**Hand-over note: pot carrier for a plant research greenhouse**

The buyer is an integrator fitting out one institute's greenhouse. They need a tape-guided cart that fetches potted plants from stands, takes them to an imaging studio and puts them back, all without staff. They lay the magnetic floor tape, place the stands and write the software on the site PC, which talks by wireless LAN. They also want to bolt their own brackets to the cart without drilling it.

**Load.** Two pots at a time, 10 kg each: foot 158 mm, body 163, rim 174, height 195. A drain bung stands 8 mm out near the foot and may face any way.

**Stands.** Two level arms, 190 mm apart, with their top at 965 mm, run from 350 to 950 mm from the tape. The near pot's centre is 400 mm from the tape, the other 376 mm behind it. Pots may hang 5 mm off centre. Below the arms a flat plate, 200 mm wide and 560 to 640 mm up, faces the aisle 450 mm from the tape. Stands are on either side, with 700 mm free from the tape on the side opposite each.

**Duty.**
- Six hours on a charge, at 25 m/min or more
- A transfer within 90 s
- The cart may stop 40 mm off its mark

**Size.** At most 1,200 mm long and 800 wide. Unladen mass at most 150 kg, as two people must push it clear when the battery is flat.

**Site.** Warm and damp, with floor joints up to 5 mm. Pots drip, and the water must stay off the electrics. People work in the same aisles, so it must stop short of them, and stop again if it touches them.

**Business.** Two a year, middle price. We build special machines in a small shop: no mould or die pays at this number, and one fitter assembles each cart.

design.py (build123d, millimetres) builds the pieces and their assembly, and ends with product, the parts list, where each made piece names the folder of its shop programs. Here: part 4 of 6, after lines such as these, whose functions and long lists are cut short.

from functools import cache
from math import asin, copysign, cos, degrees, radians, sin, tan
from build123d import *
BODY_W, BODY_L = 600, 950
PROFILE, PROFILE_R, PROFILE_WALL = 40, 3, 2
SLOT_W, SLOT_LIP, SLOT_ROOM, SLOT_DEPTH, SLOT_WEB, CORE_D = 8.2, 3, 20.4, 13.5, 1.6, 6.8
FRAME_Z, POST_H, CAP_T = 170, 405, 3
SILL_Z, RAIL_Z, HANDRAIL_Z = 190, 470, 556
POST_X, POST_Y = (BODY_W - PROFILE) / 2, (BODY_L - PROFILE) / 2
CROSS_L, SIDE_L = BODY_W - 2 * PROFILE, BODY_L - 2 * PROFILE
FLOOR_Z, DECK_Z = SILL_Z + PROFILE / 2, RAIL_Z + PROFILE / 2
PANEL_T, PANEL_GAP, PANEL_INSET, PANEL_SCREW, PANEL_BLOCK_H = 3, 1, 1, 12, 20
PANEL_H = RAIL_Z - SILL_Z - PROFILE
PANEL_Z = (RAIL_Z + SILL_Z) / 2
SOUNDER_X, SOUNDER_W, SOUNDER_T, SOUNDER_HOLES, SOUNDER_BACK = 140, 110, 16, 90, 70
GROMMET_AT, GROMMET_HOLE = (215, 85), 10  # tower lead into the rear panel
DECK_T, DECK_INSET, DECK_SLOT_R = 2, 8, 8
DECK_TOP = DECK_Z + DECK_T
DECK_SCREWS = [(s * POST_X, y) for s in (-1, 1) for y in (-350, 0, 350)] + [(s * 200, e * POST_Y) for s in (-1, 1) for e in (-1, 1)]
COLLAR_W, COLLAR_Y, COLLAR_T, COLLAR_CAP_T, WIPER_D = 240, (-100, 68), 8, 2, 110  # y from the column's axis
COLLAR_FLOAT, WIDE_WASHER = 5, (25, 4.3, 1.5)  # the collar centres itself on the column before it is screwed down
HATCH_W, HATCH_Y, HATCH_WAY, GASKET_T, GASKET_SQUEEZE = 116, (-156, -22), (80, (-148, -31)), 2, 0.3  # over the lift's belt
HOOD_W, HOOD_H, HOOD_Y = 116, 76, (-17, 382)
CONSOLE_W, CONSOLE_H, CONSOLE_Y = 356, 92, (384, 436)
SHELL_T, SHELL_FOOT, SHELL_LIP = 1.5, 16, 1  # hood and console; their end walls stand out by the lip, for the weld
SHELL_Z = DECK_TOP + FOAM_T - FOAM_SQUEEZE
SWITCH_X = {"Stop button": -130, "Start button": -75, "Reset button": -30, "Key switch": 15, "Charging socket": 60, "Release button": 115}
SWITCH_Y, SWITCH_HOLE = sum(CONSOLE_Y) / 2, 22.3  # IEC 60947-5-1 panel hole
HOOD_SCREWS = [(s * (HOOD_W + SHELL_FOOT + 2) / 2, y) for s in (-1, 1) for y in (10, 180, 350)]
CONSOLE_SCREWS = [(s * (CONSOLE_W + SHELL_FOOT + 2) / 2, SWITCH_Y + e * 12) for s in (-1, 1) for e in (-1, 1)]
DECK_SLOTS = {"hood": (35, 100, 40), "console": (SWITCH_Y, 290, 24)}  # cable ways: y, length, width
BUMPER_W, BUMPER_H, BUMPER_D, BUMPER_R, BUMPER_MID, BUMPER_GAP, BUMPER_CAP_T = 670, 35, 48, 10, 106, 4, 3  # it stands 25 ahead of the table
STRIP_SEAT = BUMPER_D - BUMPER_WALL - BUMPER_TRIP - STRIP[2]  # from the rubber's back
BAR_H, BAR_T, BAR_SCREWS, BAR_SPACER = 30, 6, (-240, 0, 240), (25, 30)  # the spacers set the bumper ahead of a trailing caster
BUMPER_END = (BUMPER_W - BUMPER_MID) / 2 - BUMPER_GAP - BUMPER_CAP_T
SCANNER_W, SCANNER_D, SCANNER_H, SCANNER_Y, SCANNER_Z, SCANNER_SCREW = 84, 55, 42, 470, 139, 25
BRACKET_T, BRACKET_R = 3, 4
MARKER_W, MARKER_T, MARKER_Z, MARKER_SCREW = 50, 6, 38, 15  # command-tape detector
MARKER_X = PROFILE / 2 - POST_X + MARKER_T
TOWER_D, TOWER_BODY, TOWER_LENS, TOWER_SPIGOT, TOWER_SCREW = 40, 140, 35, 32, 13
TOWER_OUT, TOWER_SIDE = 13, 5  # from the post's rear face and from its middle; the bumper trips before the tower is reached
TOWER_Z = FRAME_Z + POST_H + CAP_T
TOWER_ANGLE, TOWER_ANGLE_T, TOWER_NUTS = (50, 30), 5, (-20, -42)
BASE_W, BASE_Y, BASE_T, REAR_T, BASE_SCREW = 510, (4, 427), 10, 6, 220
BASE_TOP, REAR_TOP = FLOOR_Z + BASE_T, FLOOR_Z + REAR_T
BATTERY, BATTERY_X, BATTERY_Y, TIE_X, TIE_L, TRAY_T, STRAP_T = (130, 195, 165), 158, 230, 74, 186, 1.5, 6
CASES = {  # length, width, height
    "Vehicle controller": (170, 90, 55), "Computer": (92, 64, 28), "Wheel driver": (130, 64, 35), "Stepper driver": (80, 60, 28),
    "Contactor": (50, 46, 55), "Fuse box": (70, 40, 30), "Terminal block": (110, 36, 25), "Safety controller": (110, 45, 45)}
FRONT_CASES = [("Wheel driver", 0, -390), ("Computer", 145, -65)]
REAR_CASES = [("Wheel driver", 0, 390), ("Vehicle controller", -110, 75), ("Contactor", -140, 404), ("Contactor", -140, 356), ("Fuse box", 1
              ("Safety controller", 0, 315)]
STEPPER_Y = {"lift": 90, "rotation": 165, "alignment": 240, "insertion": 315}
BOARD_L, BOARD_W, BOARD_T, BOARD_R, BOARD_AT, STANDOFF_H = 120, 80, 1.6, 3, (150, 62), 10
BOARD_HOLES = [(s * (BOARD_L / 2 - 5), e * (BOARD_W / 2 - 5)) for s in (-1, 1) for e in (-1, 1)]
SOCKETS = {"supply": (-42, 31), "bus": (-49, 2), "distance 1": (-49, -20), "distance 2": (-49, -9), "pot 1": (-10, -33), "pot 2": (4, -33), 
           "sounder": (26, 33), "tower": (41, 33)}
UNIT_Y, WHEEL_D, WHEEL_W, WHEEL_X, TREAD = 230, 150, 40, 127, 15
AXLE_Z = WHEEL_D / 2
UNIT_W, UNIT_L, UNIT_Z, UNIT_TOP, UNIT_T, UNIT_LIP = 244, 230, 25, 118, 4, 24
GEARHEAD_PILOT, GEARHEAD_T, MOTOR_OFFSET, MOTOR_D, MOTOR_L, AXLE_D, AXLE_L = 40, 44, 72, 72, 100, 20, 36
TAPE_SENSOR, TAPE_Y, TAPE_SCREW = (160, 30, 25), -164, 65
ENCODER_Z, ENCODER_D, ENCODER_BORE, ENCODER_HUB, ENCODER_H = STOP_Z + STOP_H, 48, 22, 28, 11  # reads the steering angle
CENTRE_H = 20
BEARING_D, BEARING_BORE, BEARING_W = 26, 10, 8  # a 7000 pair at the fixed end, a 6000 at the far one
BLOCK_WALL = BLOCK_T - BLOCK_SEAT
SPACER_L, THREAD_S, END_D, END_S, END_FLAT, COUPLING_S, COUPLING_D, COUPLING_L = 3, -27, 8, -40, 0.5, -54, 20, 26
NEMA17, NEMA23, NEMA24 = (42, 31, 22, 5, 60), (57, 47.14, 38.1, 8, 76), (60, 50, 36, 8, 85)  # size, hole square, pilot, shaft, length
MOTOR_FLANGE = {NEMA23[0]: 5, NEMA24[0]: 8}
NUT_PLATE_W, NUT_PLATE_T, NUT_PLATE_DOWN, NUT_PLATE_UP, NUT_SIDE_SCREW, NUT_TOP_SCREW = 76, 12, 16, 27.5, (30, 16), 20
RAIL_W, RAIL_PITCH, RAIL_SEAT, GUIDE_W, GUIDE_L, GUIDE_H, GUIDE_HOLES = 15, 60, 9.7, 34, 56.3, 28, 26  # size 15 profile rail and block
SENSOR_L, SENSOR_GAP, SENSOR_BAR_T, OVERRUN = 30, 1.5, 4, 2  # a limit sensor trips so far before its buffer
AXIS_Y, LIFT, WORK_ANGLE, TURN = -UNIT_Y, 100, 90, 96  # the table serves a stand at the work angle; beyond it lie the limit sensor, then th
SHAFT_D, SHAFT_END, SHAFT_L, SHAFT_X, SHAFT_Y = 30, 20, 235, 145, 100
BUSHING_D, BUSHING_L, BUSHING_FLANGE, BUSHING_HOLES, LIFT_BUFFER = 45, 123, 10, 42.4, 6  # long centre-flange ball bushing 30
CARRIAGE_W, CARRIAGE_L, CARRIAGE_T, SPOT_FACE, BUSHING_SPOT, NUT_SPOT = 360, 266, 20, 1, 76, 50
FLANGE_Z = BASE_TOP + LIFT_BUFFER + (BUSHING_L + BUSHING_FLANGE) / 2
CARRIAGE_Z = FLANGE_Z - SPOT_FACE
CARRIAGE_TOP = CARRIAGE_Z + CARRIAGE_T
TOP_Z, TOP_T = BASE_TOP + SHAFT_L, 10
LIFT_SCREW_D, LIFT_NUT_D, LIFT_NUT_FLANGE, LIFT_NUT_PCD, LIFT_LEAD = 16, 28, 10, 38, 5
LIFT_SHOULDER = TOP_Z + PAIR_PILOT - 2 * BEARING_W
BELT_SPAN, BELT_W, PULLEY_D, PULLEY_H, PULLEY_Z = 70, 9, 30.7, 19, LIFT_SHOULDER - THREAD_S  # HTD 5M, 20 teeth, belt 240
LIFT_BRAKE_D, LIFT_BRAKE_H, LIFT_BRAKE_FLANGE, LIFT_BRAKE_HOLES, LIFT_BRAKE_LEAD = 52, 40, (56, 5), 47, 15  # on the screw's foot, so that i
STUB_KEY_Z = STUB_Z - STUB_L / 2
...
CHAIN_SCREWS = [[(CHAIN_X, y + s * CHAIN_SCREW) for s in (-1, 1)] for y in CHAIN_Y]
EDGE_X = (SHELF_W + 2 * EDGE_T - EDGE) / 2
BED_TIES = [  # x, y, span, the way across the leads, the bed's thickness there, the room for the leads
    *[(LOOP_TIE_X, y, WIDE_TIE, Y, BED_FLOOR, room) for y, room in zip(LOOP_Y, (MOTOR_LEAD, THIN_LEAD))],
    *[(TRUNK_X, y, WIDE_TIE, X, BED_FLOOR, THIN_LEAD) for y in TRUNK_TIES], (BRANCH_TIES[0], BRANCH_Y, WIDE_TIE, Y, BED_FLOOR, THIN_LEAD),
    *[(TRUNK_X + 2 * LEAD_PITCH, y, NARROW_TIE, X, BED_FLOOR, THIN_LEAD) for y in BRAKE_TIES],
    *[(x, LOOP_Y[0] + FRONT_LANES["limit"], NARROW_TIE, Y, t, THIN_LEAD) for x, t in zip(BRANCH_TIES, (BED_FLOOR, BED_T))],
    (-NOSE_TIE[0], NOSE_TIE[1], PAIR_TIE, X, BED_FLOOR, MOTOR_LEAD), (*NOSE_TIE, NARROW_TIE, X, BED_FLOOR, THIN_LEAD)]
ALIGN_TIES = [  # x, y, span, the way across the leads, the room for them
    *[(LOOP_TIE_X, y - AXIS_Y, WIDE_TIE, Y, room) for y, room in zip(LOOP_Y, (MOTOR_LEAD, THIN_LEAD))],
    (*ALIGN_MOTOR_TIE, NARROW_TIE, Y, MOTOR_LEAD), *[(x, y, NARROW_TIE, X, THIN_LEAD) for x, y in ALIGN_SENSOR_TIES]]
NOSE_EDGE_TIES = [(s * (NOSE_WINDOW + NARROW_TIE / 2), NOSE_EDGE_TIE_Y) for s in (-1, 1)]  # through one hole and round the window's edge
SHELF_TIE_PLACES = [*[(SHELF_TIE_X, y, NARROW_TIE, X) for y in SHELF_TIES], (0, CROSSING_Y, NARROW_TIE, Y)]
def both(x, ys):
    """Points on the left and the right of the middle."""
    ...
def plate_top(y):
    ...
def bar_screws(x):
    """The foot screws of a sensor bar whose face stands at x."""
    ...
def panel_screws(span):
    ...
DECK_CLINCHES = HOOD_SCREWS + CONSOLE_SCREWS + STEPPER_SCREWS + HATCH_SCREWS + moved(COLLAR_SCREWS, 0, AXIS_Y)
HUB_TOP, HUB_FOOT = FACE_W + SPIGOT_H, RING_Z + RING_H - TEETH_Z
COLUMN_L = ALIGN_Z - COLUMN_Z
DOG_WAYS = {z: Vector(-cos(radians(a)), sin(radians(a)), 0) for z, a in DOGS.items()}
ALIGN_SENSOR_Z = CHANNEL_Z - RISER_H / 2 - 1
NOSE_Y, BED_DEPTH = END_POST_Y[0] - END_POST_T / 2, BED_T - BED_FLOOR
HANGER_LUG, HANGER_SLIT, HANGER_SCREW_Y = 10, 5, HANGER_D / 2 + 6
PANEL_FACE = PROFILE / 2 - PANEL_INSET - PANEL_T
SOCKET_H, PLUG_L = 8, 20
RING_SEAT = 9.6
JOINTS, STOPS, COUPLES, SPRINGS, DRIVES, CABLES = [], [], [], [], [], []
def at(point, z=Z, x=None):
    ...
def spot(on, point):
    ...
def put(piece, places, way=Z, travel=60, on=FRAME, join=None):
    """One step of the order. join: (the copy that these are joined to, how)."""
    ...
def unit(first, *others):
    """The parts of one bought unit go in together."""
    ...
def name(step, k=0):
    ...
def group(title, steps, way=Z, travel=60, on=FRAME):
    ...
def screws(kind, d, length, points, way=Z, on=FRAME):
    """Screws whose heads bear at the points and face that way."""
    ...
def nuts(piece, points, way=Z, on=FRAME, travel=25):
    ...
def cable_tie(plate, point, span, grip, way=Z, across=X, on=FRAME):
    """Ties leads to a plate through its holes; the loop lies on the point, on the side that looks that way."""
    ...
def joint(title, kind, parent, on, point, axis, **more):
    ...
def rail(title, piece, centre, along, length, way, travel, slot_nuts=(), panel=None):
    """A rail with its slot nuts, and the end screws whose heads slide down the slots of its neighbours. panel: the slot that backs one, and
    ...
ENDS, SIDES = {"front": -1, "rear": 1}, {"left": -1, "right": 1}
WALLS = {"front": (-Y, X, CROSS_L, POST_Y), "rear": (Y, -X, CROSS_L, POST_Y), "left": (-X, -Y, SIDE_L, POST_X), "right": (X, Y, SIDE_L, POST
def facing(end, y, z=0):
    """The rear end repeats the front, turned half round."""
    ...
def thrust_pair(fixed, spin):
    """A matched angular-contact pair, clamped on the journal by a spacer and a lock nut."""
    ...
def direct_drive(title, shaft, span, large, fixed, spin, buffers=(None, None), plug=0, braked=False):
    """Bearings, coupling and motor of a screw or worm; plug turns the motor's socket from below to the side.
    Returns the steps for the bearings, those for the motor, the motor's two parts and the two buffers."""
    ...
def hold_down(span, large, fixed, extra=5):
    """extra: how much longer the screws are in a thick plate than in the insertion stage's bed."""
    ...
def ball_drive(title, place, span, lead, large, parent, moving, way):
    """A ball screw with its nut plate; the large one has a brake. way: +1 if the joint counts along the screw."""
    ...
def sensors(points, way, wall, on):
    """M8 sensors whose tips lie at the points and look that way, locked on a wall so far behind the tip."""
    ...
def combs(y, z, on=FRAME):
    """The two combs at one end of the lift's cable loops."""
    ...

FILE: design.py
def build_lift():
    base = Pos(0, AXIS_Y, 0)
    fixed, carriage, turntable = ("frame", base), ("carriage", base), ("turntable", base)
    shafts = put("Lift shaft", [Pos(x, y, BASE_TOP) for x, y in SHAFTS], Z, 40, fixed)
    steps = [shafts, put("Shaft washer", [Pos(x, y, FLOOR_Z - WASHER_T) for x, y in SHAFTS], -Z, 45, fixed), screws("Button screw", 8, 20, level(SHAFTS, FLOOR_Z - WASHER_T), -Z, fixed)]
    buffers = lambda z: [put("Lift buffer", [Pos(*SHAFTS[k], z)], Z, TOP_Z + 20 - z, fixed, (name(shafts, k), "press")) for k in (0, 3)]
    lower = buffers(BASE_TOP)

    plate = put("Lift carriage", [Pos(0, 0, CARRIAGE_Z)], on=carriage)
    bushings = put("Ball bushing", [Pos(x, y, FLANGE_Z) for x, y in SHAFTS], -Z, 70, carriage)
    hanging = base * at((0, SHAFT_Y, LIFT_SHOULDER), -Z, X)
    held, spin = ("frame", hanging), ("lift screw", hanging)
    screw = unit(put("Lift nut", [at((0, SHAFT_Y, FLANGE_Z), -Z, X)], -Z, 230, carriage), put("Lift screw", [Pos()], on=spin))
    key = lambda body, y, z: put("Drive key", [Pos(0, y, z)], -X, 10, (body, base))
    steps += [unit(put("Lift brake case", [Pos(0, SHAFT_Y, BASE_TOP)], Z, 30, fixed),
                   put("Lift brake hub", [Pos(0, SHAFT_Y, BASE_TOP + LIFT_BRAKE_FLANGE[1] + 1)], on=(spin[0], base), join=(name(screw, 1), "clamp"))),
              screws("Cap screw", 4, 14, level(LIFT_BRAKE_SCREWS, BASE_TOP + LIFT_BRAKE_FLANGE[1]), on=fixed)]
    pads = [put("Stop pad", [Rot(0, 0, s * (TURN + LUG_HALF)) * at((0, -PAD_R, RING_Z - 1 - PAD[1] / 2), X * s, Y)], -Z, 20, carriage, (name(plate), "glue")) for s in (-1, 1)]
    ring = unit(put("Slewing outer ring", [Pos(0, 0, RING_Z)], on=carriage), put("Slewing inner ring", [Pos(0, 0, RING_Z)], on=turntable))
    lug = put("Stop lug", [Pos(0, 0, RING_Z - LUG_T)], -Z, 30, turntable)
    hub, wheel = put("Wheel hub", [Pos(0, 0, TEETH_Z)], on=turntable), put("Worm wheel", [Pos(0, 0, TEETH_Z)], Z, 30, turntable)
    column = put("Column", [Pos(0, 0, COLUMN_Z)], Z, 20, turntable)
    column_steps = [hub, wheel, column, screws("Sunk screw", 5, 25, level(circle(COLUMN_PCD, 6), TEETH_Z), -Z, turntable),
                    put("Dowel 6x20", [Pos(x, y, ALIGN_Z - 10) for x, y in COLUMN_DOWELS], Z, 20, turntable, (name(column), "press"))]
    place = base * at((WORM_X, -WORM_SPAN / 2, WORM_FLOOR + CENTRE_H), Y, -X)
    worm = put("Worm", [Pos()], on=("worm", place))
    worm_bearings, worm_motor, turn_motor, _ = direct_drive("rotation", name(worm), WORM_SPAN, True, ("carriage", place), ("worm", place))
    block_screws, ear_screws = hold_down(WORM_SPAN, True, ("carriage", place))
    case = [put("Worm case", [Pos(0, 0, CARRIAGE_TOP)], on=carriage)]
    case.append(put("Case plug", [at((CASE_SIDE + 4, 0, WORM_FLOOR + CENTRE_H), X)], X, 20, carriage, (name(case[0]), "press")))
    turn_bar = [put("Turn sensor bar", [Pos(TURN_BAR_X, 0, CARRIAGE_TOP)], Z, 100, carriage), screws("Cap screw", 5, 12, level(bar_screws(TURN_BAR_X), CARRIAGE_TOP + SENSOR_BAR_T), on=carriage),
                *sensors([(DOG_TIP, 0, z) for z in DOGS], X, DOG_TIP - TURN_BAR_X + SENSOR_BAR_T, carriage)]
    steps += [*lower, group("lift carriage", [
        plate, *pads, bushings, screws("Cap screw", 6, 20, level(BUSHING_SCREWS, FLANGE_Z - BUSHING_FLANGE), -Z, carriage),
        screw, screws("Cap screw", 5, 20, level(LIFT_NUT_SCREWS, FLANGE_Z - LIFT_NUT_FLANGE), -Z, carriage), key(spin[0], SHAFT_Y, STUB_KEY_Z),
        ring, screws("Cap screw", 5, 20, level(circle(RING_OUTER_PCD, 8), RING_Z + RING_SEAT), on=carriage), lug, screws("Cap screw", 5, 16, level(LUG_SCREWS, RING_Z - LUG_T), -Z, turntable),
        group("column", column_steps, Z, 60), screws("Cap screw", 5, 30, level(RING_SCREWS, TEETH_Z + HUB_TOP), on=turntable) | {"travel": COLUMN_L + 30},
        {"put": group("worm and bearings", [worm, *worm_bearings])["put"], "path": [[WORM_WAY, 0, 0], [0, 0, 80]]}, block_screws, *worm_motor, ear_screws,
        group("worm case", case, Z, COLUMN_L + 50), screws("Cap screw", 5, 12, [(x, y, z + CASE_EAR_T) for (x, y), z in zip(CASE_SCREWS, (CARRIAGE_TOP, CARRIAGE_TOP, WORM_FLOOR))], on=carriage),
        *[screws("Cap screw", 5, 10, [way * (COLUMN_D / 2) + Z * z], way, turntable) for z, way in DOG_WAYS.items()], *turn_bar, *combs(COMB_Y, CARRIAGE_TOP, carriage)], Z, 300)]
    upper = buffers(TOP_Z - LIFT_BUFFER)
    steps += [*upper, put("Lift bearing cup", [at((0, 0, BLOCK_WALL), -Z, X)], -Z, 70, held), *thrust_pair(held, spin)]

    upright = base * at((0, SHAFT_Y + BELT_SPAN, TOP_Z), Z, -Y)
    rotor, top = ("lift rotor", upright), TOP_Z + TOP_T
    motor = unit(put("Stepper 60", [Pos()], -Z, 50, ("frame", upright)), put("Stepper shaft 60", [Pos()], on=rotor))
    bolts = [screws("Cap screw", 4, 25, level(LIFT_MOTOR_SCREWS, TOP_Z - MOTOR_FLANGE[NEMA24[0]]), -Z, fixed),
             nuts("Heavy washer", level(LIFT_MOTOR_SCREWS, top), on=fixed), nuts("Nyloc nut M4", level(LIFT_MOTOR_SCREWS, top + HEAVY_WASHER[2]), on=fixed)]
    steps += [group("lift top", [put("Lift top", [Pos(0, 0, TOP_Z)], on=fixed), motor, *bolts], Z, 220),
              put("Shaft washer", [Pos(x, y, top) for x, y in SHAFTS], Z, 20, fixed), screws("Button screw", 8, 20, level(SHAFTS, top + WASHER_T), on=fixed),
              screws("Button screw", 4, 20, level(PAIR_CUP_SCREWS, top), on=fixed)]
    pulleys = []
    for body, y in ((rotor[0], SHAFT_Y + BELT_SPAN), (spin[0], SHAFT_Y)):
        pulleys.append(put("Pulley", [Pos(0, y, PULLEY_Z)], Z, 30, (body, base)))
        steps += [key(body, y, PULLEY_Z + PULLEY_H / 2), pulleys[-1], screws("Set screw", 4, 8, [(END_D / 2 - END_FLAT + 8, y, PULLEY_Z + PULLEY_H - 3.5)], X, (body, base))]
    belt = put("Lift belt", [Pos(0, SHAFT_Y + BELT_SPAN / 2, PULLEY_Z + 1.5)], on=fixed)
    steps += [{"put": belt["put"], "in_place": "wound"},  # an endless belt, slipped on together with its pulleys
              put("Lift sensor bar", [Pos(LIFT_BAR_X, 0, BASE_TOP)], Z, 300, fixed), screws("Cap screw", 5, 12, level(bar_screws(LIFT_BAR_X), BASE_TOP + SENSOR_BAR_T), on=fixed),
              *sensors([(-CARRIAGE_W / 2 - SENSOR_GAP, 0, z) for z in LIFT_SENSORS], X, 10 - SENSOR_GAP + SENSOR_BAR_T, fixed)]

    joint("lift", "slide", "frame", carriage, (0, 0, CARRIAGE_Z), Z, range=[0, LIFT])
    joint(spin[0], "hinge", "frame", spin, (0, 0, -BEARING_W), -Z)
    joint(rotor[0], "hinge", "frame", rotor, (0, 0, 0), Z)
    joint("rotation", "hinge", "carriage", turntable, (0, 0, RING_Z + RING_H / 2), Z, range=[-TURN, TURN])
    STOPS.extend({"joint": "lift", "at": z, "between": [name(bushings), name(rubber[0])]} for z, rubber in ((0, lower), (LIFT, upper)))
    STOPS.extend({"joint": "rotation", "at": s * TURN, "between": [name(lug), name(pad)]} for s, pad in zip((-1, 1), pads))
    COUPLES.extend([{"follows": spin[0], "drive": "lift", "ratio": -360 / LIFT_LEAD, "between": screw["put"][::-1], "unit": True},
                    {"follows": rotor[0], "drive": spin[0], "between": [name(p) for p in pulleys], "belt": name(belt)},
                    {"follows": "worm", "drive": "rotation", "ratio": -TEETH, "between": [name(worm), name(wheel)], "unit": True}])
    DRIVES.extend([{"joint": "lift", "by": motor["put"], "rated": 1100, "peak": 2000, "speed": 10, "brake": True},  # 1.0 N m, lead 5; the laden lift asks 0.42 N m of the brake
                   {"joint": "rotation", "by": turn_motor, "rated": 20, "peak": 30, "speed": 15}])  # 0.8 N m through the greased worm, 62:1 at 40%
    return steps


def build_controls():
    bridge = put("Cable bridge", [Pos(0, BRIDGE_Y, BASE_TOP)])
    clinches = put("Clinch nut", [at(p, -Z) for p in level(moved(COMB_SCREWS, 0, BRIDGE_Y), BRIDGE_TOP - BRIDGE_T)], -Z, 10, join=(name(bridge), "press"))
    steps = [group("cable bridge", [bridge, clinches, *combs(BRIDGE_Y, BRIDGE_TOP)], Z, 300), screws("Cap screw", 5, 12, level(BRIDGE_SCREWS, BASE_TOP + BRIDGE_T))]
    for piece, x, y in FRONT_CASES + REAR_CASES:
        steps += [put(piece, [Pos(x, y, plate_top(y))], Z, 300), screws("Cap screw", 4, 8 if y < 0 else 6, level(case_screws(piece, x, y), plate_top(y) + 2))]
    posts, top = moved(BOARD_HOLES, *BOARD_AT), REAR_TOP + TRAY_T + BATTERY[2]
    places = [(s * BATTERY_X, BATTERY_Y) for s in (-1, 1)]
    return steps + [put("Standoff", [Pos(x, y, REAR_TOP) for x, y in posts], Z, 20), put("Interface board", [Pos(*BOARD_AT, REAR_TOP + STANDOFF_H)], Z, 300),
                    screws("Button screw", 3, 6, level(posts, REAR_TOP + STANDOFF_H + BOARD_T)),
                    put("Battery tray", [Pos(x, y, REAR_TOP) for x, y in places], Z, 300), put("Tie rod", [Pos(x, y, FLOOR_Z + TIE_L) for x, y in TIES], Z, 30),
                    nuts("Nut M6", level(TIES, REAR_TOP + TRAY_T), travel=TIE_L), put("Battery", [Pos(x, y, REAR_TOP + TRAY_T) for x, y in places], Z, 300),
                    put("Battery strap", [Pos(x, y, top) for x, y in places], Z, 60), nuts("Nyloc nut M6", level(TIES, top + STRAP_T))]


def build_body():
    steps = []
    for wall, (out, along, span, distance) in WALLS.items():
        for z in (FLOOR_Z + PANEL_BLOCK_H / 2, FLOOR_Z + PANEL_H - PANEL_BLOCK_H / 2):
            for s in (-1, 1):
                where = out * distance + along * (s * span / 2) + Z * z
                post = f"Post-{1 + 2 * (where.X > 0) + (where.Y > 0)}"
                steps.append(put("Panel block", [at(where, -along * s, out)], Z, HANDRAIL_Z + 40 - z, join=(post, "clamp")))
        lengthwise = span == SIDE_L
        places = sorted({p[lengthwise] for p in DECK_SCREWS if (abs(p[0]) == POST_X) == lengthwise})
        steps.append(rail(f"{wall} upper rail", "Side rail" if lengthwise else "Cross rail", out * distance + Z * RAIL_Z, Y if lengthwise else X, span, Z, 140, [(5, Z, places)], (-Z, out)))

    lid = DECK_TOP + GASKET_T - GASKET_SQUEEZE  # hatch and collar stand on gaskets
    plate, collar = put("Deck", [Pos(0, 0, DECK_Z)]), put("Deck collar", [Pos(0, AXIS_Y, lid + COLLAR_CAP_T)])
    deck = [plate, put("Clinch nut", [at(p, -Z) for p in level(DECK_CLINCHES, DECK_Z)], -Z, 10, join=(name(plate), "press")),
            *[put(f"{way.capitalize()} grommet", [Pos(0, y, DECK_Z)], Z, 20, join=(name(plate), "snap")) for way, (y, _, _) in DECK_SLOTS.items()]]
    cap = lid + COLLAR_CAP_T + COLLAR_T
    collar_screws = moved(COLLAR_SCREWS, 0, AXIS_Y)
    steps += [group("deck", deck, Z, 120), screws("Button screw", 5, 10, level(DECK_SCREWS, DECK_TOP)), put("Collar gasket", [Pos(0, AXIS_Y, DECK_TOP)], Z, 70), put("Collar cap", [Pos(0, AXIS_Y, lid)], Z, 70),
              group("collar", [collar, put("Column wiper", [Pos(0, AXIS_Y, lid + COLLAR_CAP_T)], Z, 30, join=(name(collar), "press"))], Z, 70), put("Collar cap", [Pos(0, AXIS_Y, cap)]),
              nuts("Wide washer", level(collar_screws, cap + COLLAR_CAP_T)), screws("Button screw", 4, 20, level(collar_screws, cap + COLLAR_CAP_T + WIDE_WASHER[2])),
              put("Hatch gasket", [Pos(0, 0, DECK_TOP)]), put("Hatch", [Pos(0, 0, lid)]), screws("Button screw", 4, 8, level(HATCH_SCREWS, lid + DECK_T)),
              put("Stepper driver", [Pos(0, y, DECK_TOP) for y in STEPPER_Y.values()], Z, 100), screws("Cap screw", 4, 6, level(STEPPER_SCREWS, DECK_TOP + 2))]

    steps.append(put("Deck gasket", [Pos(0, 0, DECK_TOP)]))
    for piece, span, feet, switches in (("Console", CONSOLE_Y, CONSOLE_SCREWS, SWITCH_X), ("Hood", HOOD_Y, HOOD_SCREWS, {})):
        parts = [put(piece, [Pos(0, 0, SHELL_Z)])]
        parts += [put(f"{piece} wall", [at((0, y - e * SHELL_T, SHELL_Z), Y * e, -X * e)], Y * e, 20, join=(name(parts[0]), "weld")) for e, y in zip((-1, 1), span)]
        for title, x in switches.items():
            parts += [put(title, [Pos(x, SWITCH_Y, SHELL_Z + CONSOLE_H)], Z, 50), nuts("Panel nut", [(x, SWITCH_Y, SHELL_Z + CONSOLE_H - SHELL_T)], -Z, travel=45)]
        steps += [group(piece.lower(), parts, Z, 110), screws("Button screw", 4, 8, level(feet, SHELL_Z + SHELL_T))]
    return steps


def build_handrails():
    """With the posts' caps and the signal tower."""
    steps = []
    for wall, (out, along, span, distance) in WALLS.items():
        centre = out * distance + Z * HANDRAIL_Z
        parts = [put("Side handrail" if span == SIDE_L else "End handrail", [at(centre, along)])]
        for end in (along, -along):
            parts += [put("Handrail plug", [at(centre + end * (span / 2), -end)], end, 30, join=(name(parts[0]), "glue")), screws("Button screw", 8, 20, [centre + end * (span / 2 + SLOT_LIP)], end)]
        steps.append(group(f"{wall} handrail", parts, Z, 60))
    on = ("frame", Pos(POST_X + TOWER_SIDE, BODY_L / 2, TOWER_Z))
    steps.append(put("Slot nut M5", [at((-TOWER_SIDE, 0, z), Y, Z) for z in TOWER_NUTS], Z, 80, on))
    steps += [put("Post cap", [Pos(x, y, FRAME_Z + POST_H)], Z, 20, join=(f"Post-{k + 1}", "press")) for k, (x, y) in enumerate(square(2 * POST_X, 2 * POST_Y))]
    tower = put("Tower body", [Pos(0, TOWER_OUT, 0)], Z, 30, on)
    green = put("Green lens", [Pos(0, TOWER_OUT, TOWER_BODY)], Z, 30, on, (name(tower), "press"))
    red = put("Red lens", [Pos(0, TOWER_OUT, TOWER_BODY + TOWER_LENS)], Z, 30, on, (name(green), "press"))
    return steps + [put("Tower bracket", [at((0, 0, 0), -Z, Y)], Y, 30, on), screws("Button screw", 5, 14, [(-TOWER_SIDE, TOWER_ANGLE_T, z) for z in TOWER_NUTS], Y, on),
                    tower, screws("Button screw", 4, 14, level(both(TOWER_SCREW, [TOWER_OUT]), -TOWER_ANGLE_T), -Z, on), green, red]


def build_alignment():
    base = Pos(0, AXIS_Y, 0)
    fixed, stage = ("turntable", base), ("stage", base)
    rails = [-ALIGN_RAIL_Y, ALIGN_RAIL_Y]
    place = base * at((ALIGN_X, 0, ALIGN_SEAT + CENTRE_H), X, Y)
    first, rest, motor, buffers, nut = ball_drive("alignment", place, ALIGN_SPAN, ALIGN_LEAD, False, "turntable", "stage", 1)
    edge = ALIGN_RAIL_Y + RISER_W / 2
    tip = edge + CAP_HEAD[5][1] + SENSOR_GAP
    joint("alignment", "slide", "turntable", stage, (0, 0, ALIGN_SEAT + CENTRE_H), X, range=[-ALIGN, ALIGN])
    STOPS.extend({"joint": "alignment", "at": x, "between": [nut, buffer]} for x, buffer in zip((-ALIGN, ALIGN), buffers))
    DRIVES.append({"joint": "alignment", "by": motor, "rated": 250, "peak": 450, "speed": 20})  # 0.25 N m, lead 5
    return [*[put("Port bush", [at((0, s * COLUMN_D / 2, PORT_Z), Y * s)], Y * s, 20, fixed, ("Column-1", "press")) for s in (-1, 1)],
            put("Alignment base", [Pos(0, 0, ALIGN_Z)], Z, 60, fixed), screws("Sunk screw", 6, 25, COLUMN_SCREWS, on=fixed),
            *[cable_tie("Alignment base-1", (0, s * COLUMN_TIE_Y, ALIGN_TOP), COLUMN_TIE, ALIGN_TOP - PORT_Z + COLUMN_TIE // 2, on=fixed) for s in (-1, 1)],
            *[cable_tie("Alignment base-1", (x, y, ALIGN_TOP), span, ALIGN_T + room, across=across, on=fixed) for x, y, span, across, room in ALIGN_TIES],
            put("Short rail", [Pos(0, y, ALIGN_SEAT) for y in rails], Z, 60, fixed), screws("Cap screw", 4, 20, [(x, y, ALIGN_SEAT + RAIL_SEAT) for y in rails for x in ALIGN_RAIL_HOLES], on=fixed),
            *[put("Guide block", [Pos(s * ALIGN_GUIDE_X, y, ALIGN_SEAT) for y in rails], X * s, 118, stage) for s in (-1, 1)],
            put("Riser", [Pos(0, y, ALIGN_SEAT + GUIDE_H) for y in rails], Z, 40, stage), screws("Sunk screw", 4, 25, level([p for y in rails for p in moved(RISER_HOLES, 0, y)], CHANNEL_Z), on=stage),
            screws("Cap screw", 5, 8, [(0, edge, ALIGN_SENSOR_Z)], Y, stage),
            group("alignment drive", first + rest, Z, 80), *hold_down(ALIGN_SPAN, False, ("turntable", place)),
            put("Motor shield", [Pos(SHIELD_X, 0, ALIGN_TOP)], Z, 60, fixed),
            screws("Button screw", 4, 8, [(SHIELD_X, s * SHIELD_SCREW, ALIGN_TOP + SHELL_T) for s in (-1, 1)], on=fixed),
            put("Nut shim", [Pos(NUT_TOP_SCREWS[0][0], 0, CHANNEL_Z - SHIM_T)], Z, 20, stage),
            put("End plate", [at((ALIGN_L / 2, 0, ALIGN_Z), X, Y)], X, 30, fixed),
            screws("Button screw", 4, 12, [(ALIGN_L / 2 + END_PLATE_T, s * END_PLATE_SCREW, ALIGN_Z + ALIGN_T / 2) for s in (-1, 1)], X, fixed),
            put("Alignment sensor bar", [at((0, ALIGN_W / 2, ALIGN_Z), Y, -X)], Y, 30, fixed),
            screws("Cap screw", 4, 12, level(both(ALIGN_BAR_SCREW, [ALIGN_W / 2 + SENSOR_BAR_T]), ALIGN_Z + ALIGN_T / 2), Y, fixed),
            *sensors([(x, tip, ALIGN_SENSOR_Z) for x in (-ALIGN, 0, ALIGN)], -Y, ALIGN_W / 2 + SENSOR_BAR_T - tip, fixed)]


def build_insertion():
    stage, table = ("stage", Location()), ("table", Location())
    rails, wall, (nose, rear) = [-LONG_RAIL_X, LONG_RAIL_X], -CHANNEL_W / 2, END_POST_Y
    posts = lambda y, way: put("End post", [at((s * END_POST_X, y, BED_TOP), Z, X * s) for s in (-1, 1)], way, 70, stage)
    feet = lambda y: screws("Button screw", 4, 20, level([p for p in END_POST_SCREWS if p[1] == y], CHANNEL_Z), -Z, stage)
    heads = lambda y: screws("Button screw", 4, 8, level(both(COVER_SCREW, [y]), CHANNEL_TOP + COVER_T), on=stage)
    channel = [put("Stage bed", [Pos(0, 0, CHANNEL_Z)], on=stage), put("Long rail", [at((x, 0, LONG_RAIL_Z), Z, Y) for x in rails], Z, 70, stage),
               screws("Cap screw", 4, 20, level(both(LONG_RAIL_X, LONG_RAIL_HOLES), LONG_RAIL_Z + RAIL_SEAT), on=stage),
               *[put("Guide block", [at((x, y, LONG_RAIL_Z), Z, Y) for x in rails], Y, 230, table) for y in GUIDE_Y], posts(rear, Z), feet(rear)]
    cover = [put("Stage cover", [Pos(0, 0, CHANNEL_TOP)], on=stage), posts(nose, -Z), heads(nose),  # it slides in under the spines, with the posts of the nose
             put("Distance sensor", [at((s * RANGER_X, NOSE_Y, RANGER_Z), -Y, X) for s in (-1, 1)], -Y, 40, stage),
             screws("Cap screw", 4, 25, [(s * RANGER_X + e * RANGER_SCREW, NOSE_Y - RANGER[1] + 4, RANGER_Z) for s in (-1, 1) for e in (-1, 1)], -Y, stage)]
    for side, s in SIDES.items():
        channel += [put(f"{side.capitalize()} wall", [Pos(-s * wall, 0, CHANNEL_Z)], X * s, 30, stage),
                    screws("Sunk screw", 4, 16, [(-s * wall, y, CHANNEL_Z + WALL_SCREW_H) for y in WALL_SCREWS], X * s, stage)]
    channel += [screws("Button screw", 4, 6, [(-wall, *WALL_STUD)], X, stage),
                put("Cable tray", [Pos(wall, 0, CHANNEL_Z)], -X, 30, stage), screws("Button screw", 4, 6, [(wall - CABLE_TRAY_T, y, CABLE_TRAY_Z) for y in CABLE_TRAY_SCREWS], -X, stage),
                put("Chain end", [Pos(CHAIN_X, CHAIN_Y[0], CHANNEL_Z + CABLE_TRAY_T)], on=stage), screws("Button screw", 4, 6, level(CHAIN_SCREWS[0], CHANNEL_Z), -Z, stage),
                *sensors([(SADDLE_TIP, y, SADDLE_Z + SADDLE_T / 2) for y in INSERT_SENSORS], X, SADDLE_TIP - wall, stage),
                *[cable_tie("Stage bed-1", (x, y, CHANNEL_Z + t), span, t + room, across=across, on=stage) for x, y, span, across, t, room in BED_TIES],
                cable_tie("Stage bed-1", (BRANCH_TIES[1], BRANCH_Y, BED_TOP), WIDE_TIE, BED_T + THIN_LEAD, across=Y, on=stage),  # round the web between two windows
                *[cable_tie("Stage bed-1", (x, y, BED_TOP), NARROW_TIE, BED_T + THIN_LEAD, on=stage) for x, y in NOSE_EDGE_TIES],
                *[cable_tie("Left wall-1", (wall + WALL_T, y, WALL_LEAD_Z), NARROW_TIE, WALL_T + THIN_LEAD, X, Z, stage) for y in WALL_TIES],
                cable_tie("Cable tray-1", (CHAIN_X, CABLE_TRAY_TIE, CHANNEL_Z), NARROW_TIE, CABLE_TRAY_T + THIN_LEAD, -Z, on=stage)]

    place = at((0, INSERT_Y, LANE_Z + CENTRE_H), Y, -X)
    first, rest, motor, buffers, nut = ball_drive("insertion", place, INSERT_SPAN, INSERT_LEAD, True, "stage", "table", -1)
    saddle = put("Saddle", [Pos(0, 0, SADDLE_Z)], on=table)
    carriage = [saddle, put("Wing", [Pos(s * SPINE_X, 0, SADDLE_Z + SADDLE_T) for s in (-1, 1)], on=table), put("Spine", [Pos(s * SPINE_X, 0, SPINE_Z) for s in (-1, 1)], on=table),
                screws("Cap screw", 4, 35, level(both(SPINE_X, WING_SCREWS), SADDLE_Z), -Z, table)]
    first += [group("insertion carriage", carriage, Z, 60), screws("Cap screw", 5, 20, level(both(NUT_SIDE_SCREW[0], [SADDLE_Y[1] + NUT_PLATE_T]), SADDLE_Z + SADDLE_T / 2), Y, table)]
    joint("insertion", "slide", "stage", table, (0, SADDLE_Y[1], LANE_Z + CENTRE_H), -Y, range=[0, INSERT])
    STOPS.extend([{"joint": "insertion", "at": 0, "between": [nut, buffers[1]]}, {"joint": "insertion", "at": INSERT, "between": [name(saddle), buffers[0]]}])
    DRIVES.append({"joint": "insertion", "by": motor, "rated": 300, "peak": 600, "speed": 50, "brake": True})  # 0.6 N m, lead 10; the brake holds 250 N

    edge_screws, under = both(EDGE_X, EDGE_SCREWS), SHELF_TOP - SHELF_T
    sheet = put("Carriage tray", [Pos(0, 0, under)], on=table)
    edges = put("Tray edge", [at((s * (EDGE_X + EDGE / 2), EDGE_SCREWS[1], SHELF_TOP + EDGE_T), -X * s, -Z) for s in (-1, 1)], on=table)
    tray = [sheet, edges, screws("Button screw", 4, 10, level(edge_screws, SHELF_TOP + EDGE_T), on=table), nuts("Nyloc nut M4", level(edge_screws, under), -Z, table),
            put("Edge plate", [at((EDGE_X + EDGE / 2, *EDGE_PLATE_AT), X, Y)], X, 20, table, (name(edges, 1), "glue")),
            screws("Button screw", 5, 14, level(SHELF_STUDS, under), -Z, table), nuts("Nyloc nut M5", level(SHELF_STUDS, SHELF_TOP), on=table),
            put("Chain end", [at((CHAIN_X, CHAIN_Y[1], under), -Z, X)], -Z, 30, table), screws("Button screw", 4, 6, level(CHAIN_SCREWS[1], SHELF_TOP), on=table),
            *[cable_tie(name(sheet), (x, y, SHELF_TOP), span, SHELF_T + THIN_LEAD, across=across, on=table) for x, y, span, across in SHELF_TIE_PLACES]]
    return [group("channel", channel, Z, 80), screws("Cap screw", 6, 25, level(RISER_SCREWS, BED_TOP), on=stage), screws("Button screw", 5, 16, level(NUT_TOP_SCREWS, LANE_Z), on=stage),
            group("insertion drive", first + rest, Z, 90), screws("Cap screw", 4, 16, level(SADDLE_HOLES, SADDLE_Z + SADDLE_T), on=table), *hold_down(INSERT_SPAN, True, ("stage", place), 0),
            group("stage cover", cover, -Y, CHANNEL_Y[1] - CHANNEL_Y[0] + 10), feet(nose), heads(rear),
            group("carriage tray", tray, Z, 60), screws("Button screw", 4, 10, level(both(SPINE_X, SHELF_SCREWS), SHELF_TOP), on=table)]

def build_table():
    on, under = ("table", Location()), CUP_Z - TABLE_FLOOR_T
    beam = put("Cross beam", [Pos(0, BEAM_Y, BEAM_Z)], -Z, 40, on)
    cups, hoses = [], []
    for (end, e), y in zip(ENDS.items(), POT_Y):
        seat = ("table", Pos(0, y, CUP_Z) * Rot(0, 0, 90 - 90 * e))
        spout = put("Spout", [at((0, -SEAT_D / 2, SPOUT_Z), -Y, X)], -Y, 20, seat)
        cups.append(group(f"{end} pot seat", [put("Pot seat", [Pos()], on=seat), spout]))
        hoses.append({"put": put(f"{end.capitalize()} drain hose", [Pos()], on=on, join=(name(spout), "press"))["put"], "in_place": "threaded"})
    floor = [put("Table floor", [Pos(0, 0, under)], on=on), *cups, cable_tie("Table floor-1", (FLOOR_TIE_X, BEAM_Y, under), NARROW_TIE, TABLE_FLOOR_T + THIN_LEAD, -Z, Y, on),
             put("Table block", [at((x, y, CUP_Z), Z, X if x > 0 else -X) for x, y in TABLE_BLOCK_SCREWS], on=on), screws("Button screw", 4, 14, level(SEAT_SCREWS + TABLE_BLOCK_SCREWS, under), -Z, on),
             put("Bearer", [Pos(s * SPINE_X, 0, SHELF_TOP) for s in (-1, 1)], -Z, 40, on), screws("Button screw", 6, 16, level(both(SPINE_X, BEARER_SCREWS), CUP_Z), on=on),
             beam, screws("Cap screw", 5, 12, level(moved(square(2 * SPINE_X, 2 * BEAM_SCREW), 0, BEAM_Y), SHELF_TOP - BEAM_WALL), -Z, on) | {"travel": 50},
             put("Beam grommet", [Pos(BEAM_PORT_X, BEAM_Y, SHELF_TOP - BEAM_WALL)], Z, 15, on, (name(beam), "snap")),
             *[cable_tie(name(beam), (x, BEAM_Y + BEAM_CAP_HOLE, SHELF_TOP - BEAM_H + BEAM_WALL), NARROW_TIE, BEAM_WALL + THIN_LEAD, across=Y, on=on) for x in BEAM_TIES],
             *[put("Beam cap", [at((s * (BEAM_L / 2 + BEAM_CAP_T), BEAM_Y, BEAM_Z), -X * s, Y)], X * s, 30, on, (name(beam), "glue")) for s in (-1, 1)]]
    cover = [put("Table cover", [Pos(0, TABLE_Y, TABLE_TOP)], on=on), put("Pot guide", [place * at((0, WEDGE_W / 2, 0), -Y, X) for place in WEDGES], on=on),
             screws("Button screw", 4, 10, level(WEDGE_SCREWS, TABLE_TOP - TABLE_T), -Z, on),
             put("Table grommet", [Pos(x, y, TABLE_TOP - TABLE_T) for x, y in WEDGE_PORTS], Z, 15, on, ("Table cover-1", "snap"))]
    for place in WEDGES[::2]:
        cover += [put("Pot sensor", [at((2, 0, WEDGE_EYE), -X)], X, 40, ("table", place)), nuts("Lock nut M8x1", [(WEDGE, 0, WEDGE_EYE)], X, ("table", place))]
    return [group("table", floor, Z, 60), screws("Cap screw", 6, 45, level(both(SPINE_X, BEARER_BOLTS), CUP_Z), on=on), *hoses, group("table cover", cover, Z, 60),
            *[screws("Button screw", 4, 10, [(s * SKIRT_SCREW, TABLE_Y + e * TABLE_L / 2, CUP_Z + SKIRT_Z) for s in (-1, 1)], Y * e, on) for e in (-1, 1)]]


def build_trim():
    steps = []
    for end in ENDS:
        on, face = ("frame", facing(end, POST_Y, FRAME_Z)), -PROFILE / 2 - BAR_SPACER[1]
        ahead, drop, middle = POST_Y - SCANNER_Y, SCANNER_Z - FRAME_Z, PROFILE / 2
        spacers = put("Bumper spacer", [at((x, face, middle), Y) for x in BAR_SCREWS], -Y, 30, on)
        bar = put("Bumper bar", [at((0, face, middle), -Y, X)], -Y, 30, on)
        rubber = lambda piece, xs: put(piece, [at((x, face - BAR_T, middle), -X, -Y) for x in xs], -Y, 30, on, (name(bar), "glue"))
        centre, ends = rubber("Bumper middle", [0]), rubber("Bumper end", [s * (BUMPER_MID / 2 + BUMPER_GAP + BUMPER_END / 2) for s in (-1, 1)])
        steps += [put("Scanner bracket", [Pos()], -Z, 40, on), screws("Button screw", 5, 12, level(both(SCANNER_SCREW, [0]), -BRACKET_T), -Z, on),
                  put("Obstacle sensor", [Pos(0, ahead, drop)], -Z, 60, on),
                  *[screws("Button screw", 4, 12, [(s * (SCANNER_W / 2 + BRACKET_T), ahead + y, drop) for y in (-15, 15)], X * s, on) for s in (-1, 1)],
                  spacers, bar, screws("Sunk screw", 5, 45, [(x, face - BAR_T, middle) for x in BAR_SCREWS], -Y, on), centre, ends,
                  put("Bumper switch", [at((0, face - BAR_T - STRIP_SEAT, middle), -Y, X)], X, BUMPER_W + 20, on, (name(centre), "glue")),
                  *[put("Bumper cap", [at((s * BUMPER_W / 2, face - BAR_T, middle), -X * s, -Y)], X * s, 20, on, (name(ends, k), "glue")) for k, s in enumerate((-1, 1))]]
    marker = [put("Marker bracket", [at((MARKER_X - MARKER_T, 0, SILL_Z), X, Y)]), put("Marker sensor", [at((MARKER_X, 0, MARKER_Z), X, Y)], X),
              screws("Button screw", 4, 14, [(MARKER_X - MARKER_T, s * MARKER_SCREW, MARKER_Z) for s in (-1, 1)], -X)]
    steps += [group("marker sensor", marker, -Z, 60),
              {"put": screws("Button screw", 5, 14, [(MARKER_X, s * MARKER_SCREW, SILL_Z) for s in (-1, 1)], X)["put"], "path": [[20, 0, 0], [0, 0, -80]]}]
    for wall, (out, along, span, distance) in WALLS.items():
        on = ("frame", at(out * (distance + PANEL_FACE) + Z * PANEL_Z, out, along))
        sheet = put("Side panel" if span == SIDE_L else f"{wall.capitalize()} panel", [Pos()], Z, 80, on)
        if wall == "front":
            sheet = group("front panel", [sheet, put("Sounder", [Pos(SOUNDER_X, 0, PANEL_T)], Z, 60, on), screws("Button screw", 4, 12, level(moved(square(SOUNDER_HOLES), SOUNDER_X, 0), 0), -Z, on)], Z, 80, on)
        steps += [sheet, screws("Button screw", 5, 14, level(panel_screws(span), PANEL_T), on=on)]
        if wall == "rear":
            steps.append(put("Panel grommet", [Pos(-GROMMET_AT[0], GROMMET_AT[1], 0)], Z, 20, on, (name(sheet), "snap")))
    return steps


def build_pots():
    steps = []
    for k, y in enumerate(POT_Y, 1):
        on, ring = ("table", Pos(0, y, POT_Z)), POT_H - POT_RIM_H - HANGER_T
        pot = put("Pot", [Pos()], on=on, join=(f"Pot seat-{k}", "rests"))
        steps.append(group(f"pot {k}", [pot, put("Pot hanger", [Pos(0, 0, ring)], -Z, POT_H, on, (name(pot), "clamp")),
                                        screws("Cap screw", 3, 20, [(-HANGER_LUG, HANGER_SCREW_Y, ring + HANGER_T / 2)], -X, on),
                                        put("Bung", [at((0, POT_FOOT / 2 + 0.5, BUNG_Z), Y)], Y, 20, on, (name(pot), "press")),
                                        {"put": put("Soil", [Pos()], on=on, join=(name(pot), "rests"))["put"], "in_place": "poured"}], Z, 80))
    return steps


# ---- Wiring

def cable(d, *way, finish="black rubber"):
    """A cable through corner points, bent to three diameters. A name among them says which body carries the points after it."""
    corners, body = [], "frame"
    for item in way:
        if isinstance(item, str):
            body = item
        else:
            corners.append((body, Vector(item)))
    mark = lambda body, p, v: [body, [round(c, 1) for c in p], [round(c, 3) for c in v]]
    legs = [(b - a).normalized() for (_, a), (_, b) in zip(corners, corners[1:])]
    through = [mark(*corners[0], legs[0])]
    for (body, p), before, after in zip(corners[1:-1], legs, legs[1:]):
        back = 3.2 * d * tan(radians(before.get_angle(after)) / 2)
        through += [mark(body, p - before * back, before), mark(body, p + after * back, after)] if back > 0.5 else [mark(body, p, before)]
    CABLES.append({"d": d, "finish": finish, "through": through + [mark(*corners[-1], legs[-1])]})


def rolling():
    """Joins the last two cables into one, by a free loop between their facing ends."""
    second = CABLES.pop()
    CABLES[-1]["through"] += second["through"]


def socket(title, z=300):
    """From a socket of the interface board up to the height z."""
    x, y = moved([SOCKETS[title]], *BOARD_AT)[0]
    return [(x, y, REAR_TOP + STANDOFF_H + BOARD_T), (x, y, z)]


def terminal(piece, dx, z=300, end="rear", copy=0):
    """From a socket of a boxed unit up to the height z."""
    x, y = [(x, y) for title, x, y in (REAR_CASES if end == "rear" else FRONT_CASES) if title == piece][copy]
    return [(x + dx, y, plate_top(y) + CASES[piece][2] + SOCKET_H), (x + dx, y, z)]


BUS_Z, POWER_Z = 546, 553  # levels of cable under the hood
DRIVER_WAYS = {axis: (DECK_SLOTS["hood"][0] + 12 - 8 * k, 548 + 5 * k) for k, axis in enumerate(STEPPER_Y)}  # where each driver's leads pass the deck, and their level
DRIVER_X = {"motor": 28, "brake": 20, 0: 5, 1: 10, 2: 15}  # its sockets: the numbers are limit, home and limit


def stepper_driver(axis, x, z=POWER_Z):
    return [(x, STEPPER_Y[axis], DECK_TOP + CASES["Stepper driver"][2] + SOCKET_H), (x, STEPPER_Y[axis], z)]


def from_driver(axis, lead, low=440):
    """From one of a driver's sockets down through the deck to the height low."""
    x, (y, z) = DRIVER_X[lead], DRIVER_WAYS[axis]
    return [*stepper_driver(axis, x, z), (x, y, z), (x, y, low)]


def switch(piece, dx=0, z=425):
    return [(SWITCH_X[piece] + dx, SWITCH_Y, SHELL_Z + CONSOLE_H - 40), (SWITCH_X[piece] + dx, SWITCH_Y, z)]


def wire_supply():
    pole = lambda s, e: [(s * BATTERY_X, BATTERY_Y + e * 75, z) for z in (REAR_TOP + TRAY_T + BATTERY[2] + 8, 425)]
    red, block_at, slot = "red rubber", lambda x, z=300: terminal("Terminal block", x, z), DECK_SLOTS["hood"][0]
    cable(6, *pole(1, -1), *pole(-1, -1)[::-1], finish=red)
    cable(6, *pole(1, 1), *terminal("Fuse box", 26, 425)[::-1], finish=red)
    cable(6, *pole(-1, 1), *block_at(-46, 425)[::-1])
    cable(6, *terminal("Fuse box", -26, 345), *terminal("Contactor", 14, 345)[::-1], finish=red)
    cable(6, *terminal("Contactor", -14, 320), *terminal("Contactor", -14, 320, copy=1)[::-1], finish=red)
    cable(6, *terminal("Contactor", 14, 320, copy=1), (-58, 345, 320), *block_at(8, 320)[::-1], finish=red)
    cable(4, *terminal("Fuse box", -10, 425), *switch("Key switch", 4)[::-1], finish=red)
    cable(4, *switch("Key switch", -4), *block_at(0, 425)[::-1], finish=red)
    cable(4, *switch("Charging socket", 3, 400), *terminal("Fuse box", 6, 400)[::-1], finish=red)
    cable(4, *switch("Charging socket", -3, 410), *block_at(-38, 410)[::-1])
    cable(4, *terminal("Fuse box", 16, 390), *switch("Release button", 4, 390)[::-1], finish=red)
    cable(4, *switch("Release button", -4, 360), *terminal("Wheel driver", 30, 360)[::-1], finish=red)
    cable(4, *terminal("Wheel driver", -30, 355), (-65, 345, 355), (-65, 110, 355), (-250, 0, 355), (-250, -395, 355), *terminal("Wheel driver", -30, 355, "front")[::-1], finish=red)
    cable(5, *block_at(46), *socket("supply")[::-1])
    cable(5, *block_at(-30, 320), *terminal("Vehicle controller", 70, 320)[::-1])
    cable(5, *block_at(37, 305), *terminal("Safety controller", 46, 305)[::-1])
    cable(7, *block_at(18, 315), *terminal("Wheel driver", 50, 315)[::-1])
    cable(7, *block_at(-20, 330), (-20, 100, 330), (-236, 0, 330), (-236, -390, 330), *terminal("Wheel driver", -50, 330, "front")[::-1])
    cable(7, *block_at(28, 400), (-22, slot, 400), (-22, slot, POWER_Z), *stepper_driver("lift", -28)[::-1])
    cable(4, *socket("bus", 380), (-5, slot, 380), (-5, slot, BUS_Z), *stepper_driver("lift", -10, BUS_Z)[::-1])
    for one, other in zip(STEPPER_Y, list(STEPPER_Y)[1:]):
        cable(6, *stepper_driver(one, -20), *stepper_driver(other, -28)[::-1])
        cable(4, *stepper_driver(one, -4, BUS_Z), *stepper_driver(other, -10, BUS_Z)[::-1])


def wire_cart():
    controller = lambda dx, z=320: terminal("Vehicle controller", dx, z)
    safety = lambda dx, z: terminal("Safety controller", dx, z)[::-1]
    gap = (BASE_Y[1] + POST_Y - PROFILE / 2) / 2  # between a base plate and its end rail
    cable(4, *switch("Stop button", 0, 400), *safety(-32, 400))
    cable(4, *switch("Reset button", 0, 400), *safety(-24, 400))
    cable(4, *switch("Start button", 0, 435), *controller(20, 435)[::-1])
    for k in (0, 1):
        cable(4, *terminal("Contactor", 0, 335 - 25 * k, copy=k), (-70, 350, 335 - 25 * k), *safety(-40 - 8 * k, 335 - 25 * k))
    cable(5, *controller(50, 345), *safety(0, 345))
    cable(6, *socket("computer", 290), *terminal("Computer", 20, 290, "front")[::-1])
    cable(4, *terminal("Computer", -10, 310, "front"), (135, 80, 310), *controller(60, 310)[::-1])
    cable(4, *controller(40, 330), (-40, 110, 330), *terminal("Wheel driver", -40, 330)[::-1])
    cable(4, *controller(-20, 340), (-243, -20, 340), (-243, -385, 340), *terminal("Wheel driver", -40, 340, "front")[::-1])
    cable(4, (MARKER_X + 15, 0, MARKER_Z + 18.5), (MARKER_X + 15, 0, 310), *controller(-70, 310)[::-1])
    cable(4, (SOUNDER_X, -POST_Y - PANEL_FACE + 37, PANEL_Z), (SOUNDER_X, -400, PANEL_Z), (225, -400, PANEL_Z), (225, 0, PANEL_Z), *socket("sounder", PANEL_Z)[::-1])
    x, y, z = POST_X + TOWER_SIDE, BODY_L / 2 + TOWER_OUT, PANEL_Z + GROMMET_AT[1]
    cable(5, (x, y, TOWER_Z), (x, y, z + 70), (x, y + 6, z), (GROMMET_AT[0], y + 6, z), (GROMMET_AT[0], 140, z), *socket("tower", z)[::-1])
    for end, e in ENDS.items():
        x = BUMPER_MID / 2 + BUMPER_GAP / 2
        strip, y = (e * (BODY_L / 2 + BAR_SPACER[1] + BAR_T + depth) for depth in (STRIP_SEAT, 6))
        cable(3, (x, strip, SILL_Z), (x, y, SILL_Z), (x, y, 158), (x + 30, e * gap, 158), (x + 30, e * gap, 240), (246, e * gap, 240), (246, 345 + 4 * e, 240), (246, 345 + 4 * e, 295),
              (60, 345 + 4 * e, 295), *safety(30 + 4 * e, 295))
        y = e * (SCANNER_Y - SCANNER_D / 2 - 4)
        cable(4, (0, y, SCANNER_Z), (0, e * (gap - 16), SCANNER_Z), (-95, e * (gap - 16), SCANNER_Z + 5), (-95, e * gap, 165), (-95, e * gap, 245), (-246, e * gap, 245), (-246, 342 + 3 * e, 245),
              (-246, 342 + 3 * e, 298), (-50, 342 + 3 * e, 298), *safety(-12 + 4 * e, 298))

        turn = lambda x, y, z: spot(("", facing(end, UNIT_Y)), (x, y, z))
        rear = UNIT_W / 2 - UNIT_T - GEARHEAD_T - MOTOR_L - 6
        for s in (-1, 1):
            motor = [(s * rear, s * MOTOR_OFFSET, AXLE_Z), (-s * 52, s * MOTOR_OFFSET, AXLE_Z), (-s * 52, 0, 41)]
            tape = [(s * x, s * y, z) for x, y, z in ((50, TAPE_Y, UNIT_Z + TAPE_SENSOR[2] + 6), (50, TAPE_Y, 74), (62, -115, 74), (62, -60, 41), (62, -5, 41))]
            for d, start, x, y, dx in ((5, motor, -s * 3.5, 0, -s * 18), (4, tape, 0, -s * 5, s * 9)):
                cable(d, f"{end} unit", *[turn(*p) for p in [*start, (x, y, 41)]], f"{end} swivel", turn(x, y, 120), "frame", turn(x, y, 283), *terminal("Wheel driver", -e * dx, 283, end)[::-1])
        z = ENCODER_Z + ENCODER_H / 2
        cable(3, f"{end} encoder", turn(0, -ENCODER_D / 2 - 4, z), "frame", turn(0, -ENCODER_D / 2 - 34, z), turn(0, -ENCODER_D / 2 - 44, 277), *terminal("Wheel driver", 0, 277, end)[::-1])
